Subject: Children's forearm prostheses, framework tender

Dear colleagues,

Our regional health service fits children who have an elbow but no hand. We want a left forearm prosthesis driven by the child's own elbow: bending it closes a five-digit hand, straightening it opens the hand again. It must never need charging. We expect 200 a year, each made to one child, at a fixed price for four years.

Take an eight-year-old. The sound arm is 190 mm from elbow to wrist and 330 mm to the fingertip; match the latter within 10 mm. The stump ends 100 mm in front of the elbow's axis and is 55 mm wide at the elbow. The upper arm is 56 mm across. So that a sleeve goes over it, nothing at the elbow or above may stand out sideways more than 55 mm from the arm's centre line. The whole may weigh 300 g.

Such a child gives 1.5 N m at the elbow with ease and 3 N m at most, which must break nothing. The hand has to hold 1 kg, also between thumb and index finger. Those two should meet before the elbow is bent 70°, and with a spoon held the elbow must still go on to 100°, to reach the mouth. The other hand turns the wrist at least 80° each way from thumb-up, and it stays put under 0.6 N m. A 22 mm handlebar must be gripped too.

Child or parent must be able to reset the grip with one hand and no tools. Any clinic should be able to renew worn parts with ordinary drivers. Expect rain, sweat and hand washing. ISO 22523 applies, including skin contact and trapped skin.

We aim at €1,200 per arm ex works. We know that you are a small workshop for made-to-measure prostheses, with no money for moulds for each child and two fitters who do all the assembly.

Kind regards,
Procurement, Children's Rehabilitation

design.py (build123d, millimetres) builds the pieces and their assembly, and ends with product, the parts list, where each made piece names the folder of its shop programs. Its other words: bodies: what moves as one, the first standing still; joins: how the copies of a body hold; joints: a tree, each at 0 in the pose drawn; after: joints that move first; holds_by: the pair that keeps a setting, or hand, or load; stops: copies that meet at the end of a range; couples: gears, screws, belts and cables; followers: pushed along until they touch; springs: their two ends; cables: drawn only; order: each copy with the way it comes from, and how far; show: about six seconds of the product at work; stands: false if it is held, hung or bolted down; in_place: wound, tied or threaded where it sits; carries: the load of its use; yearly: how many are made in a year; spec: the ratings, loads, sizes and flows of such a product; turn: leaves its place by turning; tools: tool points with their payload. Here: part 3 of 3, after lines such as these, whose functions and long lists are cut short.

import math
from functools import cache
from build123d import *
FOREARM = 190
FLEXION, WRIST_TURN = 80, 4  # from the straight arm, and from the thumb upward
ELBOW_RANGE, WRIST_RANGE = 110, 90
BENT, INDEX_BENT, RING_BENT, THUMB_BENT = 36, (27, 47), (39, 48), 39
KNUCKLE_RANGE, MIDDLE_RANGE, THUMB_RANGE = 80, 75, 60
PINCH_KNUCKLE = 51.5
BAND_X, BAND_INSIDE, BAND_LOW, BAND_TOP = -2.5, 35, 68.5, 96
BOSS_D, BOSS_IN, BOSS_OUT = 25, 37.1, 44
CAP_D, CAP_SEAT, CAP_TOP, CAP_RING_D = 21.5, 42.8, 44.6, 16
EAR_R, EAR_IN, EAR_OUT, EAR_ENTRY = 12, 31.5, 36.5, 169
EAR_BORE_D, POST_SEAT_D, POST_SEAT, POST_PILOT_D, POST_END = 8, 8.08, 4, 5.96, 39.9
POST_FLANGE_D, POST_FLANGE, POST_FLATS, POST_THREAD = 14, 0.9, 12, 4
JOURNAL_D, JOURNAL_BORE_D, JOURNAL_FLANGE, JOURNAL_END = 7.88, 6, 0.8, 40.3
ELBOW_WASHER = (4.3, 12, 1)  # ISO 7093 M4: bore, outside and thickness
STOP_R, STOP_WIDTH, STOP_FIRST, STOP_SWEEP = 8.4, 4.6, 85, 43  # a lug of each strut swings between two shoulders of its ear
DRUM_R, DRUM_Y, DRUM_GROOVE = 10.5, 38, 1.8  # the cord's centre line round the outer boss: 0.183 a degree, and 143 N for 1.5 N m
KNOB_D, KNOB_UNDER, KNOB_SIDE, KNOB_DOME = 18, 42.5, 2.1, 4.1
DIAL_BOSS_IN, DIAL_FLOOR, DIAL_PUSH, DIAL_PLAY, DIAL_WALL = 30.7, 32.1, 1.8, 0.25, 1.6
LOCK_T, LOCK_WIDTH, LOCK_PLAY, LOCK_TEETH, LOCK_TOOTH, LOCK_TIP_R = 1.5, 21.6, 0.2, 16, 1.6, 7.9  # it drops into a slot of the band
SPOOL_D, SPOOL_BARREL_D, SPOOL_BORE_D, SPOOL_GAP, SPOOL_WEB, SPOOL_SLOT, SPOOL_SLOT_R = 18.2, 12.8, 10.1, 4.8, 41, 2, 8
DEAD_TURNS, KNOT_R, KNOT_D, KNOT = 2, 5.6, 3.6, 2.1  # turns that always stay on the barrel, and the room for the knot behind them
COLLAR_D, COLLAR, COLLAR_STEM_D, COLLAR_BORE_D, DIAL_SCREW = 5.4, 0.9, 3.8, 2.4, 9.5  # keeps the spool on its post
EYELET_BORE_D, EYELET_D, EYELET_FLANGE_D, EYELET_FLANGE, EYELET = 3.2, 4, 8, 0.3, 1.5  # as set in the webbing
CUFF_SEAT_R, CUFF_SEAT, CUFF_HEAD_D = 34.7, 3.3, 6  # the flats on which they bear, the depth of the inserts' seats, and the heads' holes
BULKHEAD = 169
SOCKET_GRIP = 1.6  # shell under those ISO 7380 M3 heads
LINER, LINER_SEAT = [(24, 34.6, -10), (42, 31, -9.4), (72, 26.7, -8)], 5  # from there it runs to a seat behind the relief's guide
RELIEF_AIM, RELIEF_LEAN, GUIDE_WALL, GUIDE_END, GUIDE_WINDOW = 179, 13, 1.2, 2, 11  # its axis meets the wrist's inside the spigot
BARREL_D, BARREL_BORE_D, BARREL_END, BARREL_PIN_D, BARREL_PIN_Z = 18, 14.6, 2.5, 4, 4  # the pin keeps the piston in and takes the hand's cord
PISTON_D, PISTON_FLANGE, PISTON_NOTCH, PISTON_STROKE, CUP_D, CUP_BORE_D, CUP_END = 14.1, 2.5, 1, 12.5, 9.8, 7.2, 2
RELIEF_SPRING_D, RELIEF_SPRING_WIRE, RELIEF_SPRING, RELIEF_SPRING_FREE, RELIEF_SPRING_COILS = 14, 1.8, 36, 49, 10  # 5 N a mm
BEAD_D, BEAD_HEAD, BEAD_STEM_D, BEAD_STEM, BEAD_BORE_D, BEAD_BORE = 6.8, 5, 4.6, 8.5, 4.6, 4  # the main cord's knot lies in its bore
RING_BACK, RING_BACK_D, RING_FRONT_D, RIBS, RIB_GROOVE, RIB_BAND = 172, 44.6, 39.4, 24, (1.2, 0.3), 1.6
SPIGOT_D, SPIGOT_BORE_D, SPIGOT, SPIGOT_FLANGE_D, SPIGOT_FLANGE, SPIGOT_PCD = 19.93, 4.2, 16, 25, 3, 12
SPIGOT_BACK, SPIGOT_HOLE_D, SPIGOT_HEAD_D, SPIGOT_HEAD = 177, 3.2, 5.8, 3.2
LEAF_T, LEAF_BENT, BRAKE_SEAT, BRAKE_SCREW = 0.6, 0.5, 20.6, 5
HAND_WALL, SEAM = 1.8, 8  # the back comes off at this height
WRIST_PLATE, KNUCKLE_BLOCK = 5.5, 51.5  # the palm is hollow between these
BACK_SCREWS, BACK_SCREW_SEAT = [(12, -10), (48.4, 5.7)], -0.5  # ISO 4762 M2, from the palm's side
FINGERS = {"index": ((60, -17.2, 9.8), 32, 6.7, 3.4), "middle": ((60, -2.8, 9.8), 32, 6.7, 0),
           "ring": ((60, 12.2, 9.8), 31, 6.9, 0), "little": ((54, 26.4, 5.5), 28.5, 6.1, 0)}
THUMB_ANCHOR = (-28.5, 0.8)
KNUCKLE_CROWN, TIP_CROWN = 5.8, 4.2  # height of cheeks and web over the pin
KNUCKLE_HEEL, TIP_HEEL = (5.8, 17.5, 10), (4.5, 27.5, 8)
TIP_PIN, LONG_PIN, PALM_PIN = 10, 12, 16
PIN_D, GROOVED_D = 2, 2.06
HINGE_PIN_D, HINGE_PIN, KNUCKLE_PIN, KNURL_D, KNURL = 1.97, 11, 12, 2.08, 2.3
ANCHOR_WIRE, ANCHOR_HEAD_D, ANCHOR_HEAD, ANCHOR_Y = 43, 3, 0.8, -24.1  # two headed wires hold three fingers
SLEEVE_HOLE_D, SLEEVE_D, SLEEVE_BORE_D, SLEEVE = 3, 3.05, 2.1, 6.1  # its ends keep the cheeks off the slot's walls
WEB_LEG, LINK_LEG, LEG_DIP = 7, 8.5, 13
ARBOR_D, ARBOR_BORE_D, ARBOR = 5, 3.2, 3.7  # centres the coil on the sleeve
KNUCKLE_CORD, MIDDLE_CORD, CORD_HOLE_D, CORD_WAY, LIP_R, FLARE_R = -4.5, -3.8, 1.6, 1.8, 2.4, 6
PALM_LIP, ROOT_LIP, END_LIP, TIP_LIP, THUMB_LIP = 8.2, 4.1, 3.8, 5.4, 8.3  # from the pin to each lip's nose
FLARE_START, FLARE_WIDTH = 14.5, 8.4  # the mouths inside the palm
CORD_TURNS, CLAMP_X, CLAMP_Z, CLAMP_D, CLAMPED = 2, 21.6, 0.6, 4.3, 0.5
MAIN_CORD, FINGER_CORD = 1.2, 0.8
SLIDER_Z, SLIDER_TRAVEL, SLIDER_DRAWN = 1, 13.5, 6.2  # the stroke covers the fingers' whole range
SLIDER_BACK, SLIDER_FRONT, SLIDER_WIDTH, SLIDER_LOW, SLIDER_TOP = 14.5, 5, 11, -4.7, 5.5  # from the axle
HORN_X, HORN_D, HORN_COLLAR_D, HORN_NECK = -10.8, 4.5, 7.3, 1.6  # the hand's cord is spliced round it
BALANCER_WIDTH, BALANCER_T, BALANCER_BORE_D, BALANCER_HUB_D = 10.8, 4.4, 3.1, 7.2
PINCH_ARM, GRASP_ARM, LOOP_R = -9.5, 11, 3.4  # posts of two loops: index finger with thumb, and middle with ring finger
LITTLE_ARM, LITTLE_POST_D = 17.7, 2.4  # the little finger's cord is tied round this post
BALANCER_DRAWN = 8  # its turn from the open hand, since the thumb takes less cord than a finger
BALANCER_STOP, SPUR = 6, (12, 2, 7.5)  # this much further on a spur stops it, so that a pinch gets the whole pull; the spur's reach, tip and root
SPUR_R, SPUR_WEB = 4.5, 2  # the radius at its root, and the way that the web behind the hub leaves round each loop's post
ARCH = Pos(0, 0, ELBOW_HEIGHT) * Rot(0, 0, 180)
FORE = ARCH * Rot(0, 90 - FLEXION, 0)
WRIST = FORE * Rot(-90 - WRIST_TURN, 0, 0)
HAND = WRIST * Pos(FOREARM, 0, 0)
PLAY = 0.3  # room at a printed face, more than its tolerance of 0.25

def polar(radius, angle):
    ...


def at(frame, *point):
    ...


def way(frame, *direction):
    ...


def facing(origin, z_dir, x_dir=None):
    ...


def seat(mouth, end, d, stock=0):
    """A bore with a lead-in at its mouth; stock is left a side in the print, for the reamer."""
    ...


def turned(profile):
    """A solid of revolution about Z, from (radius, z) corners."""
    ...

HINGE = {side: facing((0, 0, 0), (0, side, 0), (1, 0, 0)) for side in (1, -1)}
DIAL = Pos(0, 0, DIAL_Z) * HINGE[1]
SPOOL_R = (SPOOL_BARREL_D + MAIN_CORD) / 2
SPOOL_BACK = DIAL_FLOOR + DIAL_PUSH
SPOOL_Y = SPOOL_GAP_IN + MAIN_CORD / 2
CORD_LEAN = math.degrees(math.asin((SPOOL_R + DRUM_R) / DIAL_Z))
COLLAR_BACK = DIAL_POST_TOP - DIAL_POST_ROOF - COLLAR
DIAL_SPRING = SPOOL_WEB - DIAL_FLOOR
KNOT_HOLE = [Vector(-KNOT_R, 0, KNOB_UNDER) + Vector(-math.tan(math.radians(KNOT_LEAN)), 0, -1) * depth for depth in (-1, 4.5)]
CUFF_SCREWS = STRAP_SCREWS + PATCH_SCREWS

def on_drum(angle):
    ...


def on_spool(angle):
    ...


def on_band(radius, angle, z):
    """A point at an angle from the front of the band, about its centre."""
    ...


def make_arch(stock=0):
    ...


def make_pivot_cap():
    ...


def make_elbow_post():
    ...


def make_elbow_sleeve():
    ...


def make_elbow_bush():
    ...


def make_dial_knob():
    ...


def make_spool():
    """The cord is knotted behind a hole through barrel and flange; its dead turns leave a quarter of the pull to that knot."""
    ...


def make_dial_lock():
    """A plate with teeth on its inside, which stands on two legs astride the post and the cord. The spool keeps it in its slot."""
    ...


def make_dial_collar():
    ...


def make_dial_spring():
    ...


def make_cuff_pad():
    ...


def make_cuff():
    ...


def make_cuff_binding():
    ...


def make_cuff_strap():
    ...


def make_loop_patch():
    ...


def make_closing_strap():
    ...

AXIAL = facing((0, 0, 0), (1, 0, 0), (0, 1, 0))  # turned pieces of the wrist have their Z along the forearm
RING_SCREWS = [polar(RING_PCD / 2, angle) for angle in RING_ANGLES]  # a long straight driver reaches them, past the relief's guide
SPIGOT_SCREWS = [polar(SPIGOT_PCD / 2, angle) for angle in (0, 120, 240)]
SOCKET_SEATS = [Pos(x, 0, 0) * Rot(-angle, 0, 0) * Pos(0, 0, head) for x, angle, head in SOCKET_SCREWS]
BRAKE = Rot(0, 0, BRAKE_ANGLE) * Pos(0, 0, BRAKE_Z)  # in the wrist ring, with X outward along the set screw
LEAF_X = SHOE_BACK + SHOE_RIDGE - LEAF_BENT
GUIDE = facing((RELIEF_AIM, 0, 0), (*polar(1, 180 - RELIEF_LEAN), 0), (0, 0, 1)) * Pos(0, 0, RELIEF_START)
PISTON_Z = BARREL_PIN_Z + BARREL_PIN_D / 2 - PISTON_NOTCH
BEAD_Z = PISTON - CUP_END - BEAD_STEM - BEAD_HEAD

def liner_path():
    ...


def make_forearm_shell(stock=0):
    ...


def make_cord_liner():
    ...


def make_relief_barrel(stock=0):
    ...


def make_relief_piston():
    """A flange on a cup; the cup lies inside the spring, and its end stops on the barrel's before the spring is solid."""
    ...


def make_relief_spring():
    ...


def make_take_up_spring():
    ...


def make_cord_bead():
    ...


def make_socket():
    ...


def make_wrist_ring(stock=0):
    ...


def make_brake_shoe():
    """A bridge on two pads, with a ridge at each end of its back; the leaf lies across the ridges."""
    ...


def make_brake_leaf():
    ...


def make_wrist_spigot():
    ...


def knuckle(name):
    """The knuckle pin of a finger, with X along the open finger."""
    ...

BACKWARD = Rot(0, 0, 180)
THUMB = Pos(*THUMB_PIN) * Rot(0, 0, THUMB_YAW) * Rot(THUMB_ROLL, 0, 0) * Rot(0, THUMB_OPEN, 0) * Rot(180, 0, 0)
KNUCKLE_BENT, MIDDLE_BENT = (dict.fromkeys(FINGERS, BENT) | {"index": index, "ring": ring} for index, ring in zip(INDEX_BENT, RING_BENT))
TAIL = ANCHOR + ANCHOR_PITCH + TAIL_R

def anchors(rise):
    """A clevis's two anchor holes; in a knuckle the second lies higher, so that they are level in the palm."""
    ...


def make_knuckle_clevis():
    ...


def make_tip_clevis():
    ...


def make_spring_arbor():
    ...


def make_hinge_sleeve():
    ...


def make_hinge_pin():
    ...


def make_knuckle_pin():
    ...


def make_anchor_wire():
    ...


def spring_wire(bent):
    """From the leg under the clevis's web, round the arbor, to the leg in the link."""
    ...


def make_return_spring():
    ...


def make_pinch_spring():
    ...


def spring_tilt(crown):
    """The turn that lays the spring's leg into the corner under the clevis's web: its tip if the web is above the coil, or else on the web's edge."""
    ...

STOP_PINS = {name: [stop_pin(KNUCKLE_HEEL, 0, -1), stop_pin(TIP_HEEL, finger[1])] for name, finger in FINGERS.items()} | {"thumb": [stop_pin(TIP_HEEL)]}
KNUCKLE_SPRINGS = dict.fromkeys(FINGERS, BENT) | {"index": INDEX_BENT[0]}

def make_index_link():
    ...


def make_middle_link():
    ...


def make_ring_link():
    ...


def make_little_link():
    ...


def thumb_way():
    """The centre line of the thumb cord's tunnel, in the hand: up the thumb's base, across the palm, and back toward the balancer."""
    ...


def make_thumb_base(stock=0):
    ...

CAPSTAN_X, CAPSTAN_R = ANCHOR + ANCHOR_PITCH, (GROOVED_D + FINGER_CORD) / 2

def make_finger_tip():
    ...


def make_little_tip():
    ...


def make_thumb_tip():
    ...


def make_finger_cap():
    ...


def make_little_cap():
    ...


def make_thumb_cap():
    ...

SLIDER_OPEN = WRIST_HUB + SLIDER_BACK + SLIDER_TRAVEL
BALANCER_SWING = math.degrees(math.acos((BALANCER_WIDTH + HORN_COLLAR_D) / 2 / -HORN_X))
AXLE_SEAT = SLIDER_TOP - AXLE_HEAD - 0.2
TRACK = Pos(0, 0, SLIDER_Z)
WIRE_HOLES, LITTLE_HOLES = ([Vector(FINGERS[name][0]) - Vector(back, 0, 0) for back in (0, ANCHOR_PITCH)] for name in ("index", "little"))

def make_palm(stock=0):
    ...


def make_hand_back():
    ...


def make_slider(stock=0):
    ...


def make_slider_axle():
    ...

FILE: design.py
def make_balancer(stock=0):
    """Two plates on a hub and three posts. A loop of cord slides round each large post, in front of a peg that keeps it in when it is slack.
    Behind the hub a web joins the plates and runs out into the spur."""
    (reach, tip, root), horn, post = SPUR, HORN_COLLAR_D / 2, LOOP_R - FINGER_CORD / 2
    with BuildPart() as bar:
        with BuildSketch() as outline:
            SlotCenterPoint((0, (PINCH_ARM + GRASP_ARM) / 2), (0, GRASP_ARM), BALANCER_WIDTH)
            SlotCenterPoint((0, GRASP_ARM), (0, LITTLE_ARM), LITTLE_POST_D + 3)
            Polygon((0, horn), (0, horn + root), (-BALANCER_WIDTH / 2, horn + root), (-reach, horn + tip), (-reach, horn), rotation=-BALANCER_STOP, align=None)
            fillet(outline.vertices().sort_by_distance((-BALANCER_WIDTH / 2, horn))[0], SPUR_R)
        extrude(amount=BALANCER_T / 2, both=True)
        seat((0, 0, BALANCER_T / 2), (0, 0, -BALANCER_T), BALANCER_BORE_D, stock)
        with BuildSketch():
            Rectangle(3 * BALANCER_WIDTH, 3 * LITTLE_ARM)
            Circle(BALANCER_HUB_D / 2, mode=Mode.SUBTRACT)
            with Locations((0, PINCH_ARM + post + SPUR_WEB)):
                Rectangle(2 * reach, GRASP_ARM - PINCH_ARM - 2 * (post + SPUR_WEB), align=(Align.MAX, Align.MIN), mode=Mode.SUBTRACT)
            with Locations((0, PINCH_ARM), (0, GRASP_ARM)):
                Circle(post, mode=Mode.SUBTRACT)
                with Locations((-LOOP_R - 1.3, 0)):
                    Circle(0.6, mode=Mode.SUBTRACT)
            with Locations((0, LITTLE_ARM)):
                Circle(LITTLE_POST_D / 2, mode=Mode.SUBTRACT)
        extrude(amount=0.7, both=True, mode=Mode.SUBTRACT)
    return bar.part


# ================================================================ bought parts
def screw(d, length, head):
    """A screw with a hexagon socket; head: its (radius, z) corners from the bearing face up."""
    top = head[-1][1]
    with BuildPart() as part:
        add(turned([(0, -length), (0.38 * d, -length), (d / 2, 0.12 * d - length), (d / 2, 0), *head, (0, top)]))
        with BuildSketch(Plane.XY.offset(top)):
            RegularPolygon(0.33 * d, 6, major_radius=False)
        extrude(amount=-0.55 * top, mode=Mode.SUBTRACT)
    return part.part


def cap_screw(d, length):
    """ISO 4762."""
    r = {2: 1.9, 3: 2.75}[d]
    return screw(d, length, [(r, 0), (r, 0.9 * d), (r - 0.08 * d, d)])


def button_screw(d, length):
    """ISO 7380."""
    r, k = 0.95 * d, 0.55 * d
    return screw(d, length, [(r, 0), (r, 0.15 * k), (0.9 * r, 0.4 * k), (0.7 * r, 0.73 * k), (0.42 * r, k)])


def make_tapping_screw():
    return turned([(0, -DIAL_SCREW), (0.2, -DIAL_SCREW), (1.1, 1.8 - DIAL_SCREW), (1.1, 0), (2.1, 0), (2.1, 1.05), (1.4, 1.8), (0, 1.8)])


def make_brake_screw():
    """ISO 4026 M3."""
    with BuildPart() as part:
        add(turned([(0, -BRAKE_SCREW), (1.15, -BRAKE_SCREW), (1.5, 0.35 - BRAKE_SCREW), (1.5, 0), (0, 0)]))
        with BuildSketch():
            RegularPolygon(0.75, 6, major_radius=False)
        extrude(amount=-2, mode=Mode.SUBTRACT)
    return part.part


def grooved_pin(length, d=PIN_D):
    """ISO 8740."""
    r, c = (d + GROOVED_D - PIN_D) / 2, d / 8
    return turned([(0, 0), (r - c, 0), (r, c), (r, length - c), (r - c, length), (0, length)])


def insert(d, length):
    return turned([(d / 2, 0), (d / 2, -length), (d / 2 + 0.5, -length), (d / 2 + 0.5, 0)])


def make_cuff_eyelet():
    inside, r, flange, top = EYELET_BORE_D / 2, EYELET_D / 2, EYELET_FLANGE_D / 2, EYELET - EYELET_FLANGE
    return turned([(inside, 0), (flange, 0), (flange, EYELET_FLANGE), (r, EYELET_FLANGE), (r, top), (flange, top), (flange, EYELET), (inside, EYELET)])


def washer(inside, outside, thickness):
    return turned([(inside / 2, 0), (outside / 2, 0), (outside / 2, thickness), (inside / 2, thickness)])


# ================================================================ places of the copies
KNUCKLE_AT = {name: HAND * knuckle(name) for name in FINGERS}
LINK_AT = {name: KNUCKLE_AT[name] * Rot(0, KNUCKLE_BENT[name], 0) for name in FINGERS}
TIP_AT = {name: LINK_AT[name] * Pos(FINGERS[name][1], 0, 0) * Rot(0, MIDDLE_BENT[name], 0) for name in FINGERS}
LINK_AT["thumb"] = HAND * THUMB

TIP_AT["thumb"] = LINK_AT["thumb"] * Rot(0, THUMB_BENT, 0)
CLEVIS_AT = [place * BACKWARD for place in KNUCKLE_AT.values()] + list(TIP_AT.values())  # four knuckles, four middle joints, the thumb
SPRING_AT = [place * spring_tilt(KNUCKLE_CROWN if k < 4 else TIP_CROWN) for k, place in enumerate(CLEVIS_AT)]
SPRING_BENT = [*KNUCKLE_SPRINGS.values(), *[BENT] * len(TIP_AT)]
LEG_AT = [place * Rot(0, -bent - LEG_DIP, 0) for place, bent in zip(SPRING_AT, SPRING_BENT)]  # each spring's leg in its link
CLAMP_AT = [place * Pos(CLAMP_X, 0, CLAMP_Z) for place in TIP_AT.values()]
SLIDER = HAND * TRACK * Pos(SLIDER_OPEN - SLIDER_DRAWN, 0, 0)
PIVOT = [ARCH * hinge for hinge in HINGE.values()]
EAR = [FORE * hinge for hinge in HINGE.values()]
KNOB = ARCH * DIAL
CUFF_AT = ARCH * Pos(BAND_X, 0, 0)
BARREL_AT = FORE * GUIDE * Pos(0, 0, SLIDER_DRAWN)
PISTON_AT = BARREL_AT * Pos(0, 0, PISTON_Z)
BEAD_AT = PISTON_AT * Pos(0, 0, BEAD_Z)
RING = FORE * AXIAL * Pos(0, 0, RING_BACK)
SPIGOT_AT = WRIST * AXIAL * Pos(0, 0, SPIGOT_BACK)
SOCKET_SCREW_AT = [FORE * place for place in SOCKET_SEATS]
CUFF_SCREW_AT = [CUFF_AT * facing(on_band(CUFF_SEAT_R, angle, z), on_band(-1, angle, 0)) for angle, z in CUFF_SCREWS]
BRAKE_AT = RING * BRAKE * Rot(0, 90, 0)  # Z outward along the set screw
FLIP = Rot(180, 0, 0)


def across(frame, length, x=0, y=0, z=0):
    """The place of a pin of that length along the frame's Y, centred on the point."""
    return frame * facing((x, y - length / 2, z), (0, 1, 0))


def cord(d, points):
    """A cord through (body, frame, point, direction) rows."""
    return {"d": d, "finish": "black fabric", "through": [[name, list(at(frame, *point)), list(way(frame, *heading))] for name, frame, point, heading in points]}


def round_z(name, frame, centre, radius, angles, turn):
    """Rows of a cord that lies on a circle about the frame's Z; turn is 1 against the clock."""
    return [(name, frame, Vector(centre) + Vector(*polar(radius, a)), (*polar(turn, a + 90), 0)) for a in angles]


def main_cord():
    down = on_drum(180 - CORD_LEAN) - on_spool(-CORD_LEAN)
    entry = Vector(LINER[1]) - Vector(LINER[0])
    wound, rise = 360 * DEAD_TURNS + 180, SPOOL_GAP - MAIN_CORD
    return [("dial", KNOB, KNOT_HOLE[0], KNOT_HOLE[1] - KNOT_HOLE[0]),
            *[row for turn in range(0, wound - 50, 60) for row in round_z("dial", KNOB, (0, 0, SPOOL_Y + rise * (1 - turn / wound)), SPOOL_R, [195 + turn], 1)],
            ("arch", ARCH, on_spool(-CORD_LEAN), down), ("arch", ARCH, on_spool(-CORD_LEAN) + down / 2, down),
            ("arch", ARCH, on_drum(180 - CORD_LEAN), down),
            ("forearm", FORE, (0, DRUM_Y, -DRUM_R), (1, 0, 0)), ("forearm", FORE, Vector(LINER[0]) - entry * 0.75, entry),
            *[("forearm", FORE, liner_path() @ (k / 7), liner_path() % (k / 7)) for k in range(8)],
            ("bead", BEAD_AT, (0, 0, BEAD_BORE / 2), (0, 0, -1))]


def hand_cord():
    """From an eye round the barrel's pin, through the wrist, to an eye round the slider's horn."""
    r = (BARREL_PIN_D + MAIN_CORD) / 2
    return [("barrel", BARREL_AT, (0, 0.5, -2), (0, 0.3, 1)),
            *round_z("barrel", BARREL_AT * facing((0, 0, BARREL_PIN_Z), (1, 0, 0), (0, 0, 1)), (0, 0, 0), r, (-100, -50, 0, 50, 100), 1),
            ("barrel", BARREL_AT, (0, -0.5, -2), (0, 0.3, -1)), ("hand", HAND, (RELIEF_AIM + 2 - FOREARM, 0, 0), (1, 0, 0)),
            ("hand", HAND, (WRIST_PLATE, 0, 0), (1, 0, 0)), ("slider", SLIDER, (-SLIDER_BACK - 5, -1, -0.3), (1, 0, 0.1)),
            ("slider", SLIDER, (-SLIDER_BACK, -2.4, 0), (1, -0.3, 0)),
            *round_z("slider", SLIDER, (HORN_X, 0, 0), (HORN_D + MAIN_CORD) / 2, (-95, -45, 0, 45, 95), 1),
            ("slider", SLIDER, (-SLIDER_BACK, 2.4, 0), (-1, -0.3, 0)), ("slider", SLIDER, (-SLIDER_BACK - 5, -0.4, -0.3), (-1, -0.4, 0))]


def tip_cord(name):
    """From the clamp in a fingertip, round its second pin, to its lip."""
    tip, crest = name + " tip", (THUMB_LIP if name == "thumb" else TIP_LIP) + LIP_R
    pin = TIP_AT[name] * facing((CAPSTAN_X, 0, 0), (0, 1, 0), (1, 0, 0))
    turns = range(30, 360 * CORD_TURNS + 91, 78)
    return [*round_z(tip, TIP_AT[name], (CLAMP_X, 0, CLAMP_Z + FINGER_CORD / 2), CAPSTAN_R, (-70, 0, 70, 130), 1),
            (tip, TIP_AT[name], (TAIL + PLAY, 0.5, CLAMP_Z + FINGER_CORD / 2), (-1, 0, -0.5)),
            *[row for turn in turns for row in round_z(tip, pin, (0, 0, FINGER_CORD * (1 - turn / 360)), CAPSTAN_R, [turn], 1)],
            (tip, TIP_AT[name], (crest, 0, MIDDLE_CORD), (crest - CAPSTAN_X, 0, MIDDLE_CORD + CAPSTAN_R))]


def finger_cord(name):
    """On under both pins, into the palm."""
    length, back = FINGERS[name][1], (-1, 0, 0)
    lip = at(knuckle(name), -PALM_LIP - LIP_R, 0, KNUCKLE_CORD)
    inward = (Vector(SLIDER_OPEN - SLIDER_DRAWN, lip.Y, SLIDER_Z) - lip).normalized()
    return [*tip_cord(name), (name + " link", LINK_AT[name], (length - END_LIP - LIP_R, 0, MIDDLE_CORD), back),
            (name + " link", LINK_AT[name], (ROOT_LIP + LIP_R, 0, KNUCKLE_CORD), back),
            *[("hand", HAND, lip + inward * x, inward) for x in (0, FLARE_START + 1 - PALM_LIP - LIP_R)]]


def thumb_cord():
    return [*tip_cord("thumb"), ("hand", LINK_AT["thumb"], (-END_LIP - LIP_R, 0, MIDDLE_CORD), (-1, 0, 0)),
            *[("hand", HAND, thumb_way() @ t, thumb_way() % t) for t in (0.05, 0.17, 0.27, 0.55, 0.83, 0.97)]]


def reverse(rows):
    return [(name, frame, point, -Vector(heading)) for name, frame, point, heading in rows[::-1]]


def beside_slider(y, sideways):
    """The cords pass the slider and are pulled by the balancer on it; one point of each is given to the slider."""
    return "slider", SLIDER, (BALANCER_WIDTH / 2, y, 0.2), (-1, sideways, 0)


def pinch_loop():
    """Index finger and thumb hang on one loop, so that they pull alike wherever they meet."""
    return [*finger_cord("index"), beside_slider(PINCH_ARM - LOOP_R - 1.2, 0.2),
            *round_z("balancer", SLIDER, (0, PINCH_ARM, 0), LOOP_R, (270, 225, 180, 135, 90), -1), *reverse(thumb_cord())]


def grasp_loop():
    return [*finger_cord("middle"), beside_slider(GRASP_ARM - LOOP_R - 2.3, 0.5),
            *round_z("balancer", SLIDER, (0, GRASP_ARM, 0), LOOP_R, (290, 235, 180, 135, 85), -1), *reverse(finger_cord("ring"))]


def little_cord():
    r = (LITTLE_POST_D + FINGER_CORD) / 2
    return [*finger_cord("little"), beside_slider(LITTLE_ARM + r + 2.5, -0.45),
            *round_z("balancer", SLIDER, (0, LITTLE_ARM, 0), r, (115, 180, 250, 320), 1)]


if __name__ == "__main__":
    cap, post, elbow_sleeve, bush = make_pivot_cap(), make_elbow_post(), make_elbow_sleeve(), make_elbow_bush()
    knuckle_clevis, tip_clevis, sleeve, return_spring = make_knuckle_clevis(), make_tip_clevis(), make_hinge_sleeve(), make_return_spring()
    finger_tip, finger_cap, arbor = make_finger_tip(), make_finger_cap(), make_spring_arbor()
    tip_hinge_pin, knuckle_pin = make_hinge_pin(), make_knuckle_pin()
    elbow_screw, socket_screw, cuff_screw = button_screw(4, 6), button_screw(3, 4), button_screw(3, 4)
    ring_screw, spigot_screw, back_screw, clamp_screw = cap_screw(3, 8), cap_screw(3, 16), cap_screw(2, 12), cap_screw(2, 4)
    wrist_insert, socket_insert, cuff_insert, back_insert, clamp_insert = insert(3, 4), insert(3, 3), insert(3, 3), insert(2, 4), insert(2, 3)
    elbow_washer, eyelet = washer(*ELBOW_WASHER), make_cuff_eyelet()
    knuckle_stop, tip_stop = grooved_pin(KNUCKLE_HEEL[2]), grooved_pin(TIP_HEEL[2])
    tip_pin, long_pin, anchor_wire = grooved_pin(TIP_PIN), grooved_pin(LONG_PIN), make_anchor_wire()
    assembly = Compound(children=[
        ARCH * make_arch(),  # Arch-1
        *[place * Pos(0, 0, BOSS_IN) * Rot(0, 0, -side * (STOP_FIRST + STOP_SWEEP / 2)) * bush for side, place in zip(HINGE, PIVOT)],  # Elbow bush
        *[place * Pos(0, 0, CAP_SEAT) * cap for place in PIVOT],  # Pivot cap
        KNOB * Pos(0, 0, KNOB_UNDER) * make_dial_knob(),  # Dial knob-1
        KNOB * make_spool(),  # Spool-1
        KNOB * Pos(0, 0, SPOOL_BACK) * make_dial_lock(),  # Dial lock-1
        KNOB * Pos(0, 0, DIAL_FLOOR) * make_dial_spring(),  # Dial spring-1
        KNOB * Pos(0, 0, COLLAR_BACK) * make_dial_collar(),  # Dial collar-1
        KNOB * Pos(0, 0, COLLAR_BACK) * FLIP * make_tapping_screw(),  # Dial screw-1
        CUFF_AT * make_cuff_pad(),  # Cuff pad-1
        CUFF_AT * make_cuff(),  # Cuff-1
        CUFF_AT * make_cuff_binding(),  # Cuff binding-1
        CUFF_AT * make_cuff_strap(),  # Cuff strap-1
        CUFF_AT * make_loop_patch(),  # Loop patch-1
        CUFF_AT * make_closing_strap(),  # Closing strap-1
        *[place * cuff_insert for place in CUFF_SCREW_AT],  # Cuff insert
        *[place * eyelet for place in CUFF_SCREW_AT],  # Cuff eyelet
        *[place * Pos(0, 0, EYELET) * cuff_screw for place in CUFF_SCREW_AT],  # Cuff screw
        FORE * make_forearm_shell(),  # Forearm shell-1
        *[place * Pos(0, 0, EAR_IN) * post for place in EAR],  # Elbow post
        *[place * Pos(0, 0, EAR_OUT - JOURNAL_FLANGE) * elbow_sleeve for place in EAR],  # Elbow sleeve
        *[place * Pos(0, 0, JOURNAL_END) * elbow_washer for place in EAR],  # Elbow washer
        *[place * Pos(0, 0, JOURNAL_END + ELBOW_WASHER[2]) * elbow_screw for place in EAR],  # Elbow screw
        FORE * make_socket(),  # Socket-1
        *[place * socket_screw for place in SOCKET_SCREW_AT],  # Socket screw
        *[place * Pos(0, 0, -SOCKET_GRIP) * socket_insert for place in SOCKET_SCREW_AT],  # Socket insert
        FORE * make_cord_liner(),  # Cord liner-1
        BARREL_AT * make_relief_barrel(),  # Relief barrel-1
        BARREL_AT * facing((-BARREL_D / 2, 0, BARREL_PIN_Z), (1, 0, 0)) * grooved_pin(BARREL_D, BARREL_PIN_D),  # Barrel pin-1
        PISTON_AT * make_relief_piston(),  # Relief piston-1
        PISTON_AT * Pos(0, 0, PISTON_FLANGE) * make_relief_spring(),  # Relief spring-1
        BEAD_AT * make_cord_bead(),  # Cord bead-1
        BEAD_AT * Pos(0, 0, BEAD_HEAD) * make_take_up_spring(),  # Take-up spring-1
        RING * make_wrist_ring(),  # Wrist ring-1
        *[RING * Pos(x, y, 0) * FLIP * wrist_insert for x, y in RING_SCREWS],  # Wrist insert
        *[RING * Pos(x, y, BULKHEAD - RING_BACK) * FLIP * ring_screw for x, y in RING_SCREWS],  # Ring screw
        SPIGOT_AT * make_wrist_spigot(),  # Wrist spigot-1
        *[SPIGOT_AT * Pos(x, y, SPIGOT) * FLIP * wrist_insert for x, y in SPIGOT_SCREWS],  # Wrist insert
        *[SPIGOT_AT * Pos(x, y, SPIGOT_HEAD) * FLIP * spigot_screw for x, y in SPIGOT_SCREWS],  # Spigot screw
        RING * BRAKE * make_brake_shoe(),  # Brake shoe-1
        BRAKE_AT * Pos(0, 0, LEAF_X) * make_brake_leaf(),  # Brake leaf-1
        BRAKE_AT * Pos(0, 0, LEAF_X + LEAF_T + BRAKE_SCREW) * make_brake_screw(),  # Brake screw-1
        BRAKE_AT * Pos(0, 0, BRAKE_SEAT) * wrist_insert,  # Wrist insert-7
        HAND * make_palm(),  # Palm-1
        HAND * make_hand_back(),  # Hand back-1
        *[HAND * Pos(x, y, SEAM) * FLIP * back_insert for x, y in BACK_SCREWS],  # Back insert
        *[HAND * Pos(x, y, BACK_SCREW_SEAT) * FLIP * back_screw for x, y in BACK_SCREWS],  # Back screw
        *[HAND * facing((x, ANCHOR_Y, z), (0, 1, 0)) * anchor_wire for x, _, z in WIRE_HOLES],  # Anchor wire
        SLIDER * make_slider(),  # Slider-1
        SLIDER * make_balancer(),  # Balancer-1
        SLIDER * Pos(0, 0, AXLE_SEAT) * FLIP * make_slider_axle(),  # Slider axle-1
        LINK_AT["index"] * make_index_link(),  # Index link-1
        LINK_AT["middle"] * make_middle_link(),  # Middle link-1
        LINK_AT["ring"] * make_ring_link(),  # Ring link-1
        LINK_AT["little"] * make_little_link(),  # Little link-1
        LINK_AT["thumb"] * make_thumb_base(),  # Thumb base-1
        *[TIP_AT[name] * finger_tip for name in ("index", "middle", "ring")],  # Finger tip
        *[TIP_AT[name] * finger_cap for name in ("index", "middle", "ring")],  # Finger cap
        TIP_AT["little"] * make_little_tip(),  # Little tip-1
        TIP_AT["little"] * make_little_cap(),  # Little cap-1
        TIP_AT["thumb"] * make_thumb_tip(),  # Thumb tip-1
        TIP_AT["thumb"] * make_thumb_cap(),  # Thumb cap-1
        *[place * knuckle_clevis for place in CLEVIS_AT[:4]],  # Knuckle clevis
        *[place * tip_clevis for place in CLEVIS_AT[4:]],  # Tip clevis
        *[across(place, SLEEVE) * sleeve for place in CLEVIS_AT],  # Hinge sleeve
        *[across(place, ARBOR) * arbor for place in CLEVIS_AT],  # Spring arbor
        SPRING_AT[0] * make_pinch_spring(),  # Pinch spring-1
        *[place * return_spring for place in SPRING_AT[1:]],  # Return spring
        *[across(LINK_AT[name], KNUCKLE_PIN) * knuckle_pin for name in FINGERS],  # Knuckle pin
        *[across(place, HINGE_PIN) * tip_hinge_pin for place in CLEVIS_AT[4:]],  # Hinge pin
        *[LINK_AT[name] * facing(STOP_PINS[name][0], (0, 1, 0)) * knuckle_stop for name in FINGERS],  # Knuckle stop
        *[LINK_AT[name] * facing(STOP_PINS[name][-1], (0, 1, 0)) * tip_stop for name in TIP_AT],  # Tip stop
        *[place * clamp_insert for place in CLAMP_AT],  # Clamp insert
        *[place * Pos(0, 0, CLAMPED) * clamp_screw for place in CLAMP_AT],  # Clamp screw
        *[across(TIP_AT[name], TIP_PIN, x) * tip_pin for name in FINGERS for x, _ in anchors(0)],  # Tip pin
        *[across(TIP_AT["thumb"], LONG_PIN, x) * long_pin for x, _ in anchors(0)],  # Long pin
        *[across(HAND, LONG_PIN, *hole) * long_pin for hole in LITTLE_HOLES],  # Long pin
        across(LINK_AT["thumb"], PALM_PIN, THUMB_ANCHOR[0], 0, THUMB_ANCHOR[1]) * grooved_pin(PALM_PIN),  # Palm pin-1
    ])

RED, ORANGE, YELLOW, STEEL = "#d41a24 paint", "#f58a1a paint", "#f2d000 paint", "stainless steel"
MADE = [
    ("PA12", YELLOW, ["Arch", "Pivot cap", "Dial knob"]),
    ("PA12", ORANGE, ["Forearm shell"]),
    ("PA12", "#b4e600 plastic", ["Socket"]),
    ("PA12", RED, ["Wrist ring", "Palm", "Hand back", "Index link", "Middle link", "Ring link", "Little link", "Thumb base"]),
    ("PA12", "#e6cc12 plastic", ["Finger tip", "Little tip", "Thumb tip"]),
    ("PA12", "white plastic", ["Slider", "Balancer", "Relief barrel", "Relief piston"]),
    ("aluminium 6061-T6", "black anodised aluminium", ["Spool"]),
    ("aluminium 6061-T6", "anodised aluminium", ["Brake shoe", "Cord bead"]),
    ("silicone", "#e6cc12 rubber", ["Finger cap", "Little cap", "Thumb cap"]),
    ("stainless steel 304", STEEL, ["Knuckle clevis", "Tip clevis", "Dial lock", "Dial spring", "Relief spring", "Take-up spring", "Anchor wire"]),
    ("stainless steel 303", STEEL, ["Elbow post", "Elbow sleeve", "Dial collar", "Slider axle", "Hinge pin", "Knuckle pin"]),
    ("stainless spring steel 301", "blackened steel", ["Return spring", "Pinch spring"]),
    ("stainless spring steel 301", STEEL, ["Brake leaf"]),
    ("phosphor bronze", "bronze", ["Hinge sleeve"]),
    ("acetal (POM)", "white plastic", ["Elbow bush", "Wrist spigot", "Spring arbor"]),
    ("foam", "black fabric", ["Cuff pad", "Cuff", "Cuff binding"]),
    ("fabric", "#c01028 fabric", ["Cuff strap", "Loop patch"]),
    ("fabric", "black fabric", ["Closing strap"]),
]
# Screws and washers are of A2 stainless steel, and the metric screws have a locking patch; they are listed by their plain sizes
BOUGHT = {"Dial screw": "TAPPING 2.2x9.5", "Elbow screw": "ISO7380 M4x6", "Cuff screw": "ISO7380 M3x4", "Cuff insert": "INSERT M3x3",
          "Socket screw": "ISO7380 M3x4", "Socket insert": "INSERT M3x3", "Wrist insert": "INSERT M3x4", "Ring screw": "ISO4762 M3x8",
          "Brake screw": "ISO4026 M3x5", "Spigot screw": "ISO4762 M3x16", "Back insert": "INSERT M2x4", "Back screw": "ISO4762 M2x12",
          "Clamp insert": "INSERT M2x3", "Clamp screw": "ISO4762 M2x4"}
PIECES = {name: {"folder": name.lower().replace(" ", "_").replace("-", "_"), "material": material, "finish": finish}
          for material, finish, names in MADE for name in names}
PIECES |= {name: {"bought": size} | ({} if size.startswith("INSERT") else {"finish": STEEL}) for name, size in BOUGHT.items()}
PINS = {"Tip pin": (PIN_D, TIP_PIN), "Long pin": (PIN_D, LONG_PIN), "Palm pin": (PIN_D, PALM_PIN), "Knuckle stop": (PIN_D, KNUCKLE_HEEL[2]),
        "Tip stop": (PIN_D, TIP_HEEL[2]), "Barrel pin": (BARREL_PIN_D, BARREL_D)}
PIECES |= {name: {"bought": f"stainless grooved pin ISO 8740 {d} x {length}", "material": "stainless steel 303", "finish": STEEL, "grams": d * d * length / 160}
           for name, (d, length) in PINS.items()}
PIECES["Elbow washer"] = {"bought": "large washer ISO 7093 M4", "material": "stainless steel 304", "finish": STEEL, "grams": 0.8}
PIECES["Cuff eyelet"] = {"bought": "stainless eyelet 4 mm with washer", "material": "stainless steel 304", "finish": STEEL, "grams": 0.25, "set": True}
PIECES["Brake leaf"]["flexible"] = True
PIECES["Cord liner"] = {"bought": "PTFE tube 3 x 2", "material": "PTFE", "finish": "white plastic", "flexible": True, "grams": 0.8}
PIECES["Elbow post"]["threads"] = [{"male": False, "d": POST_THREAD, "pitch": 0.7, "from": [0, 0, POST_END - EAR_IN], "to": [0, 0, 0]}]


def copies(name, *numbers):
    return [f"{name}-{n}" for n in numbers]


def put(names, frame=None, direction=None, travel=20):
    """A step of the assembly: the copies come from a direction of the frame."""
    step = {"put": [names] if isinstance(names, str) else names}
    return step | {"from": list(way(frame, *direction)), "travel": travel} if frame else step


def hinge(name, on, moves, frame, axis, limits, **more):
    return {"name": name, "type": "hinge", "on": on, "moves": moves, "at": list(frame.position), "axis": list(way(frame, *axis)), "range": limits} | more


# Each digit: its number, the copies of its link, tip and cap, and the number of the hinge at its tip
DIGITS = {"index": (1, "Index link-1", "Finger tip-1", "Finger cap-1", 5), "middle": (2, "Middle link-1", "Finger tip-2", "Finger cap-2", 6),
          "ring": (3, "Ring link-1", "Finger tip-3", "Finger cap-3", 7), "little": (4, "Little link-1", "Little tip-1", "Little cap-1", 8),
          "thumb": (5, "Thumb base-1", "Thumb tip-1", "Thumb cap-1", 9)}
CLEVISES = dict(enumerate(copies("Knuckle clevis", 1, 2, 3, 4) + copies("Tip clevis", 1, 2, 3, 4, 5), 1))
SPRINGS = dict(enumerate(["Pinch spring-1", *copies("Return spring", *range(1, 9))], 1))
PIVOTS = dict(enumerate(copies("Knuckle pin", 1, 2, 3, 4) + copies("Hinge pin", 1, 2, 3, 4, 5), 1))
STOPS = dict(enumerate(copies("Knuckle stop", 1, 2, 3, 4) + copies("Tip stop", 1, 2, 3, 4, 5), 1))


def hinge_unit(n):
    return [CLEVISES[n], f"Hinge sleeve-{n}", f"Spring arbor-{n}", SPRINGS[n]]


def link_pins(name):
    n, outer = DIGITS[name][0], DIGITS[name][4]
    return [pins[k] for k in ((n, outer) if name in FINGERS else (outer,)) for pins in (PIVOTS, STOPS)]


def tip_pins(name):
    n = DIGITS[name][0]
    return copies("Long pin", 1, 2) if name == "thumb" else copies("Tip pin", 2 * n - 1, 2 * n)


def hinge_steps(n):
    frame = CLEVIS_AT[n - 1]
    return [{"group": f"hinge {n}", "steps": [put(CLEVISES[n]), put([SPRINGS[n], f"Spring arbor-{n}"], frame, (-1, 0, 0)),
                                              put(f"Hinge sleeve-{n}", frame, (0, -1, 0), 10)]}]


def digit_steps(name):
    """Builds a digit on the bench: the link, then the tip with its hinge, then the knuckle's hinge."""
    n, link, tip, _, outer = DIGITS[name]
    steps = [{"group": name + " end", "steps": [put(tip), *[put(f"Clamp {part}-{n}", TIP_AT[name], (0, 0, 1), 12) for part in ("insert", "screw")],
                                                *hinge_steps(outer), put(f"@hinge {outer}", TIP_AT[name], (0, 0, 1), 15),
                                                put(tip_pins(name), TIP_AT[name], (0, 1, 0), 15)]}]
    steps = [put(link), put(link_pins(name)[1::2], LINK_AT[name], (0, 1, 0), 15), *steps, put(f"@{name} end", LEG_AT[outer - 1], (1, 0, 0)),
             put(PIVOTS[outer], LINK_AT[name], (0, 1, 0), 15)]
    if name in FINGERS:
        steps += [*hinge_steps(n), put(f"@hinge {n}", LEG_AT[n - 1], (1, 0, 0)), put(PIVOTS[n], LINK_AT[name], (0, 1, 0), 15)]
    return [{"group": name, "steps": steps}]


def spring(n, on, moves):
    under_web, _, in_link = spring_wire(SPRING_BENT[n - 1])
    return {"copy": SPRINGS[n], "from": [on, list(at(SPRING_AT[n - 1], *under_web))], "to": [moves, list(at(SPRING_AT[n - 1], *in_link))]}


def coil(copy, frame, start, length, first, second):
    return {"copy": copy, "from": [first, list(at(frame, 0, 0, start))], "to": [second, list(at(frame, 0, 0, start + length))]}


def slide(name, on, moves, frame, axis, limits):
    return hinge(name, on, moves, frame, axis, limits) | {"type": "slide"}


DRUM_RATE = math.radians(DRUM_R)
DRAW = DRUM_RATE * (ELBOW_RANGE - FLEXION)  # the cord that the elbow has yet to draw


def share(joint, bent, end, stroke=SLIDER_TRAVEL - SLIDER_DRAWN):
    """A hinge's share of the slider's stroke: it passes neither its open stop nor, in the rest of the stroke, the angle at which it ends."""
    return {"follows": joint, "drive": "slider", "ratio": min(bent / SLIDER_DRAWN, (end - bent) / (stroke + 0.1)), "cable": True}


HAND_STEPS = [
    put("Palm-1"), put(copies("Wrist insert", 4, 5, 6), HAND, (-1, 0, 0), 10),
    {"group": "slider", "steps": [put("Slider-1"), put("Balancer-1", SLIDER, (1, 0, 0), 15), put("Slider axle-1", SLIDER, (0, 0, 1), 15)]},
    put("@slider", HAND, (0, 0, 1), 35),
    *digit_steps("thumb"), put("@thumb", LINK_AT["thumb"], (1, 0, 0), 30), put("Palm pin-1", LINK_AT["thumb"], (0, 1, 0), 25),
    *[step for name in FINGERS for step in (*digit_steps(name), put("@" + name, KNUCKLE_AT[name], (1, 0, 0), 25))],
    put(copies("Anchor wire", 1, 2), HAND, (0, -1, 0), 50), put(copies("Long pin", 3, 4), HAND, (0, 1, 0), 22),
    *[put(DIGITS[name][3], TIP_AT[name], (1, 0, 0), 40) for name in DIGITS],  # once the cords are threaded, evened and clamped
    {"group": "back", "steps": [put("Hand back-1"), put(copies("Back insert", 1, 2), HAND, (0, 0, -1), 10)]},
    put("@back", HAND, (0, 0, 1), 25), put(copies("Back screw", 1, 2), HAND, (0, 0, -1), 30),
    {"group": "wrist ring", "steps": [put("Wrist ring-1"), put(copies("Wrist insert", 1, 2, 3), HAND, (-1, 0, 0), 10),
                                      put("Wrist insert-7", BRAKE_AT, (0, 0, 1), 10)]},
    put("@wrist ring", HAND, (-1, 0, 0), 10), put("Wrist spigot-1", HAND, (-1, 0, 0), 25), put(copies("Spigot screw", 1, 2, 3), HAND, (-1, 0, 0), 30),
    put("Brake shoe-1", HAND, (-1, 0, 0), 12), put("Brake leaf-1", HAND, (-1, 0, 0), 12), put("Brake screw-1", BRAKE_AT, (0, 0, 1), 10),
]
RELIEF_STEPS = [
    put("Relief barrel-1"), *[put(name + "-1", BARREL_AT, (0, 0, -1), 50) for name in ("Relief spring", "Relief piston", "Take-up spring", "Cord bead")],
    put("Barrel pin-1", BARREL_AT, (1, 0, 0), 20),  # through the eye of the hand's cord, while a press holds the piston down
]

product = {
    "name": "Child's elbow-driven forearm prosthesis, left",
    "yearly": 200,  # each is modelled to its wearer
    "pieces": PIECES,
    "bodies": {
        "arch": ["Arch-1"],
        "dial": ["Dial knob-1", "Spool-1", "Dial collar-1", "Dial screw-1"],
        "forearm": ["Forearm shell-1", "Socket-1", "Cord liner-1", "Wrist ring-1", "Brake shoe-1", "Brake leaf-1", "Brake screw-1", "Wrist insert-7",
                    *[copy for name in ("Wrist insert", "Ring screw", "Socket screw", "Socket insert") for copy in copies(name, 1, 2, 3)],
                    *[copy for name in ("Elbow post", "Elbow sleeve", "Elbow washer", "Elbow screw") for copy in copies(name, 1, 2)]],
        "hand": ["Palm-1", "Hand back-1", "Wrist spigot-1", *copies("Wrist insert", 4, 5, 6), *copies("Spigot screw", 1, 2, 3),
                 *copies("Back insert", 1, 2), *copies("Back screw", 1, 2), *copies("Anchor wire", 1, 2), *copies("Long pin", 3, 4),
                 "Palm pin-1", "Thumb base-1", *link_pins("thumb"), *[copy for n in (1, 2, 3, 4) for copy in hinge_unit(n)]],
        "barrel": ["Relief barrel-1", "Barrel pin-1", "Relief spring-1"],
        "piston": ["Relief piston-1", "Take-up spring-1"],
        "bead": ["Cord bead-1"],
        "slider": ["Slider-1", "Slider axle-1"],
        "balancer": ["Balancer-1"],
        **{name + " link": [DIGITS[name][1], *link_pins(name)] for name in FINGERS},
        **{name + " tip": [tip, cap, *tip_pins(name), *hinge_unit(outer), f"Clamp insert-{n}", f"Clamp screw-{n}"]
           for name, (n, _, tip, cap, outer) in DIGITS.items()},
    },

    "joins": [
        *[[copy, "Arch-1", "press"] for copy in copies("Elbow bush", 1, 2)],
        *[[copy, "Arch-1", "glue"] for copy in copies("Pivot cap", 1, 2)],  # with silicone, so that it can be prised off
        *[[copy, "Cuff-1", "sew"] for copy in ("Cuff pad-1", "Cuff binding-1", "Cuff strap-1", "Loop patch-1")],
        ["Closing strap-1", "Cuff strap-1", "sew"],  # its free end hooks on to the loop patch
        *[[f"Cuff eyelet-{n}", webbing, "stake"] for n, webbing in enumerate(["Cuff strap-1", "Cuff strap-1", "Loop patch-1"], 1)],  # rolled over its washer
        *[[copy, "Forearm shell-1", "press"] for copy in copies("Elbow post", 1, 2)],
        # The knurled inserts are pressed in hot, so that the nylon flows round them
        *[[copy, "Socket-1", "press"] for copy in copies("Socket insert", 1, 2, 3)],
        *[[copy, "Arch-1", "press"] for copy in copies("Cuff insert", 1, 2, 3)],
        *[[copy, "Wrist ring-1", "press"] for copy in copies("Wrist insert", 1, 2, 3, 7)],
        *[[copy, "Palm-1", "press"] for copy in copies("Wrist insert", 4, 5, 6)],
        *[[copy, "Hand back-1", "press"] for copy in copies("Back insert", 1, 2)],
        *[[f"Clamp insert-{n}", tip, "press"] for n, _, tip, _, _ in DIGITS.values()],
        *[[copy, "Palm-1", "press"] for copy in ("Palm pin-1", *copies("Long pin", 3, 4))],
        ["Palm pin-1", "Thumb base-1", "press"], ["Slider axle-1", "Slider-1", "press"], ["Barrel pin-1", "Relief barrel-1", "press"],
        *[[f"Hinge sleeve-{n}", CLEVISES[n], "press"] for n in range(1, 10)],
        *[[pin, DIGITS[name][1], "press"] for name in DIGITS for pin in link_pins(name)],
        *[[pin, DIGITS[name][2], "press"] for name in DIGITS for pin in tip_pins(name)],
        *[[cap, tip, "press"] for _, _, tip, cap, _ in DIGITS.values()],  # stretched on, until its bead drops into the groove
    ],
    "joints": [
        # The wearer's arm holds the elbow where it is; off the arm it falls to its stop
        hinge("elbow", "arch", "forearm", ARCH, (0, -1, 0), [-FLEXION, ELBOW_RANGE - FLEXION], holds_by="hand", posed=True),
        hinge("wrist", "forearm", "hand", HAND, (1, 0, 0), [WRIST_TURN - WRIST_RANGE, WRIST_TURN + WRIST_RANGE], holds_by=["Brake shoe-1", "Wrist spigot-1"]),
        {"name": "dial", "type": "turn-slide", "on": "arch", "moves": "dial", "at": list(at(KNOB, 0, 0, KNOB_UNDER)), "axis": list(way(KNOB, 0, 0, 1)),
         "range": {"slide": [-DIAL_PUSH, 0], "turn": [-360, 360]}, "after": {"dial.slide": -DIAL_PUSH}, "holds_by": ["Spool-1", "Dial lock-1"]},
        slide("bead", "forearm", "bead", BEAD_AT, (0, 0, 1), [-DRUM_RATE * FLEXION, DRAW]),
        slide("barrel", "forearm", "barrel", BARREL_AT, (0, 0, 1), [-SLIDER_DRAWN, SLIDER_TRAVEL - SLIDER_DRAWN]),
        slide("relief", "barrel", "piston", PISTON_AT, (0, 0, 1), [0, PISTON_STROKE]),
        slide("slider", "hand", "slider", SLIDER, (-1, 0, 0), [-SLIDER_DRAWN, SLIDER_TRAVEL - SLIDER_DRAWN]),
        hinge("balancer", "slider", "balancer", SLIDER, (0, 0, 1), [-BALANCER_SWING, BALANCER_STOP]),
        *[hinge(name + " knuckle", "hand", name + " link", KNUCKLE_AT[name], (0, 1, 0), [-KNUCKLE_BENT[name], KNUCKLE_RANGE - KNUCKLE_BENT[name]])
          for name in FINGERS],
        *[hinge(name + " middle joint", name + " link", name + " tip", TIP_AT[name], (0, 1, 0), [-MIDDLE_BENT[name], MIDDLE_RANGE - MIDDLE_BENT[name]])
          for name in FINGERS],
        hinge("thumb", "hand", "thumb tip", TIP_AT["thumb"], (0, 1, 0), [-THUMB_BENT, THUMB_RANGE - THUMB_BENT]),
    ],
    "stops": [
        *[{"joint": "elbow", "at": end - FLEXION, "between": ["Forearm shell-1", "Arch-1"]} for end in (0, ELBOW_RANGE)],
        *[{"joint": "wrist", "at": WRIST_TURN + end, "between": ["Palm-1", "Wrist ring-1"]} for end in (-WRIST_RANGE, WRIST_RANGE)],
        *[{"joint": "slider", "at": end - SLIDER_DRAWN, "between": ["Slider-1", "Palm-1"]} for end in (0, SLIDER_TRAVEL)],
        *[{"joint": "barrel", "at": end - SLIDER_DRAWN, "between": ["Relief barrel-1", stop]}
          for end, stop in ((0, "Wrist spigot-1"), (SLIDER_TRAVEL, "Forearm shell-1"))],
        *[{"joint": "relief", "at": end, "between": ["Relief piston-1", stop]} for end, stop in ((0, "Barrel pin-1"), (PISTON_STROKE, "Relief barrel-1"))],
        *[{"joint": "balancer", "at": end, "between": ["Balancer-1", "Slider-1"]} for end in (-BALANCER_SWING, BALANCER_STOP)],
        *[{"joint": name + " knuckle", "at": end - KNUCKLE_BENT[name], "between": [stop, CLEVISES[n]]}
          for name, (n, link, *_) in DIGITS.items() if name in FINGERS for end, stop in ((0, STOPS[n]), (KNUCKLE_RANGE, link))],
        *[{"joint": name + " middle joint", "at": end - MIDDLE_BENT[name], "between": [CLEVISES[outer], stop]}
          for name, (_, link, _, _, outer) in DIGITS.items() if name in FINGERS for end, stop in ((0, STOPS[outer]), (MIDDLE_RANGE, link))],
        *[{"joint": "thumb", "at": end - THUMB_BENT, "between": [CLEVISES[9], stop]} for end, stop in ((0, STOPS[9]), (THUMB_RANGE, "Thumb base-1"))],
    ],
    "followers": [{"joint": "barrel", "between": ["Relief piston-1", "Cord bead-1"], "toward": -1}],
    "couples": [
        {"follows": "bead", "drive": "elbow", "ratio": DRUM_RATE, "cable": True},
        {"follows": "slider", "drive": "barrel", "ratio": 1, "cable": True},
        # Balancer and loops share the pull, and each hinge yields as its spring and the thing held allow; the little finger's cord
        # stretches once that finger has stopped. The balancer and the hinges are given fixed shares of the stroke
        share("balancer", BALANCER_DRAWN, BALANCER_DRAWN + BALANCER_STOP, DRAW),
        share("index knuckle", KNUCKLE_BENT["index"], PINCH_KNUCKLE, DRAW),
        share("index middle joint", MIDDLE_BENT["index"], MIDDLE_RANGE, DRAW),
        share("thumb", THUMB_BENT, THUMB_RANGE, DRAW),
        *[share(name + " knuckle", KNUCKLE_BENT[name], KNUCKLE_RANGE) for name in FINGERS if name != "index"],
        *[share(name + " middle joint", MIDDLE_BENT[name], MIDDLE_RANGE) for name in FINGERS if name != "index"],
    ],
    "springs": [
        coil("Dial spring-1", KNOB, DIAL_FLOOR, DIAL_SPRING, "arch", "dial"),
        coil("Relief spring-1", PISTON_AT, PISTON_FLANGE, RELIEF_SPRING, "piston", "barrel"),
        coil("Take-up spring-1", BEAD_AT, BEAD_HEAD, BEAD_STEM, "bead", "piston"),
        *[spring(DIGITS[name][0], "hand", name + " link") for name in FINGERS],
        *[spring(DIGITS[name][4], name + " tip", name + " link") for name in FINGERS],
        spring(9, "thumb tip", "hand"),
    ],
    # There is no supply, motor, sensor or board: the wearer's elbow does the work through these braided cords,
    # of polyethylene to the relief, on to the slider and in both loops, and of nylon to the little finger.
    "cables": [*[cord(MAIN_CORD, rows) for rows in (main_cord(), hand_cord())],
               *[cord(FINGER_CORD, rows) for rows in (pinch_loop(), grasp_loop(), little_cord())]],
    "order": [
        put("Arch-1"),
        *[put(f"Cuff insert-{n}", place, (0, 0, 1), 10) for n, place in enumerate(CUFF_SCREW_AT, 1)],
        *[put(f"{name}-{n}", PIVOT[n - 1], (0, 0, -1), 10) for name in ("Elbow bush", "Elbow sleeve") for n in (1, 2)],
        {"group": "forearm", "steps": [put("Forearm shell-1"), {"put": ["Cord liner-1"], "in_place": "threaded"},
                                       {"group": "relief", "steps": RELIEF_STEPS}, put("@relief", BARREL_AT, (0, 0, -1), 65),
                                       {"group": "hand", "steps": HAND_STEPS}, put("@hand", FORE, (1, 0, 0), 30),
                                       put(copies("Ring screw", 1, 2, 3), FORE, (-1, 0, 0), 20)]},
        put("@forearm", FORE * Rot(0, -EAR_ENTRY, 0), (-1, 0, 0), 60),
        *[put(f"{name}-{n}", EAR[n - 1], (0, 0, side), 14)
          for name, side in (("Elbow post", -1), ("Elbow washer", 1), ("Elbow screw", 1), ("Pivot cap", 1)) for n in (1, 2)],
        put("Dial lock-1", ARCH, (0, 0, 1), 30),
        *[put(copy, KNOB, (0, 0, 1), 15) for copy in ("Dial spring-1", "Spool-1", "Dial knob-1")],  # once the main cord is knotted and wound on
        *[put(copy, KNOB, (0, 0, -1), 20) for copy in ("Dial collar-1", "Dial screw-1")],
        {"group": "socket", "steps": [put("Socket-1"), *[put(f"Socket insert-{n}", SOCKET_SCREW_AT[n - 1], (0, 0, 1), 10) for n in (1, 2, 3)]]},
        put("@socket", FORE, (-1, 0, 0), 150),
        *[put(f"Socket screw-{n}", SOCKET_SCREW_AT[n - 1], (0, 0, 1), 10) for n in (1, 2, 3)],
        {"group": "strap", "steps": [put("Cuff strap-1"), *[put(f"Cuff eyelet-{n}", CUFF_SCREW_AT[n - 1], (0, 0, 1), 8) for n in (1, 2)]]},
        {"group": "patch", "steps": [put("Loop patch-1"), put("Cuff eyelet-3", CUFF_SCREW_AT[2], (0, 0, 1), 8)]},
        {"group": "cuff", "steps": [put("Cuff-1"), *[put(name, ARCH, (0, 0, 1), 60)
                                                     for name in ("Cuff pad-1", "Cuff binding-1", "@strap", "@patch", "Closing strap-1")]]},
        {"put": ["@cuff"], "path": [list(at(ARCH, *move) - ARCH.position) for move in ((-5, -2.5, 0), (-75, 0, 0))]},
        *[put(f"Cuff screw-{n}", place, (0, 0, 1), 15) for n, place in enumerate(CUFF_SCREW_AT, 1)],
    ],
    "show": [
        {"move": {"elbow": -FLEXION}, "seconds": 1.2},
        {"move": {"dial.slide": -DIAL_PUSH}, "seconds": 0.2},
        {"move": {"dial.turn": -2 * 360 / LOCK_TEETH}, "seconds": 0.3},
        {"move": {"dial.slide": 0}, "seconds": 0.2},
        {"move": {"elbow": ELBOW_RANGE - FLEXION}, "seconds": 1.4},
        {"move": {"wrist": WRIST_TURN + WRIST_RANGE}, "seconds": 0.7},
        {"move": {"elbow": -60, "wrist": WRIST_TURN - WRIST_RANGE}, "seconds": 1.3},
        {"move": {"elbow": 0, "wrist": 0}, "seconds": 1},
    ],
    "tools": [{"on": "Palm-1", "at": list(at(HAND, 72, 0, -16)), "payload_kg": 1}],
    "carries": [{"on": [DIGITS[name][1] for name in FINGERS], "newtons": 10}],
    "spec": {"grams": 300,
             "work": [{"drive": "elbow", "by": "arm", "out": "index knuckle", "travel": 50, "newtons": 180}],  # with 1.5 N m at the elbow
             "loads": [{"joint": "elbow", "newton_metres": 3}, {"joint": "wrist", "newton_metres": 0.6}, {"on": "Palm-1", "newtons": 10, "way": [0, 0, -1]}]},
    "stands": False,  # it is worn
}
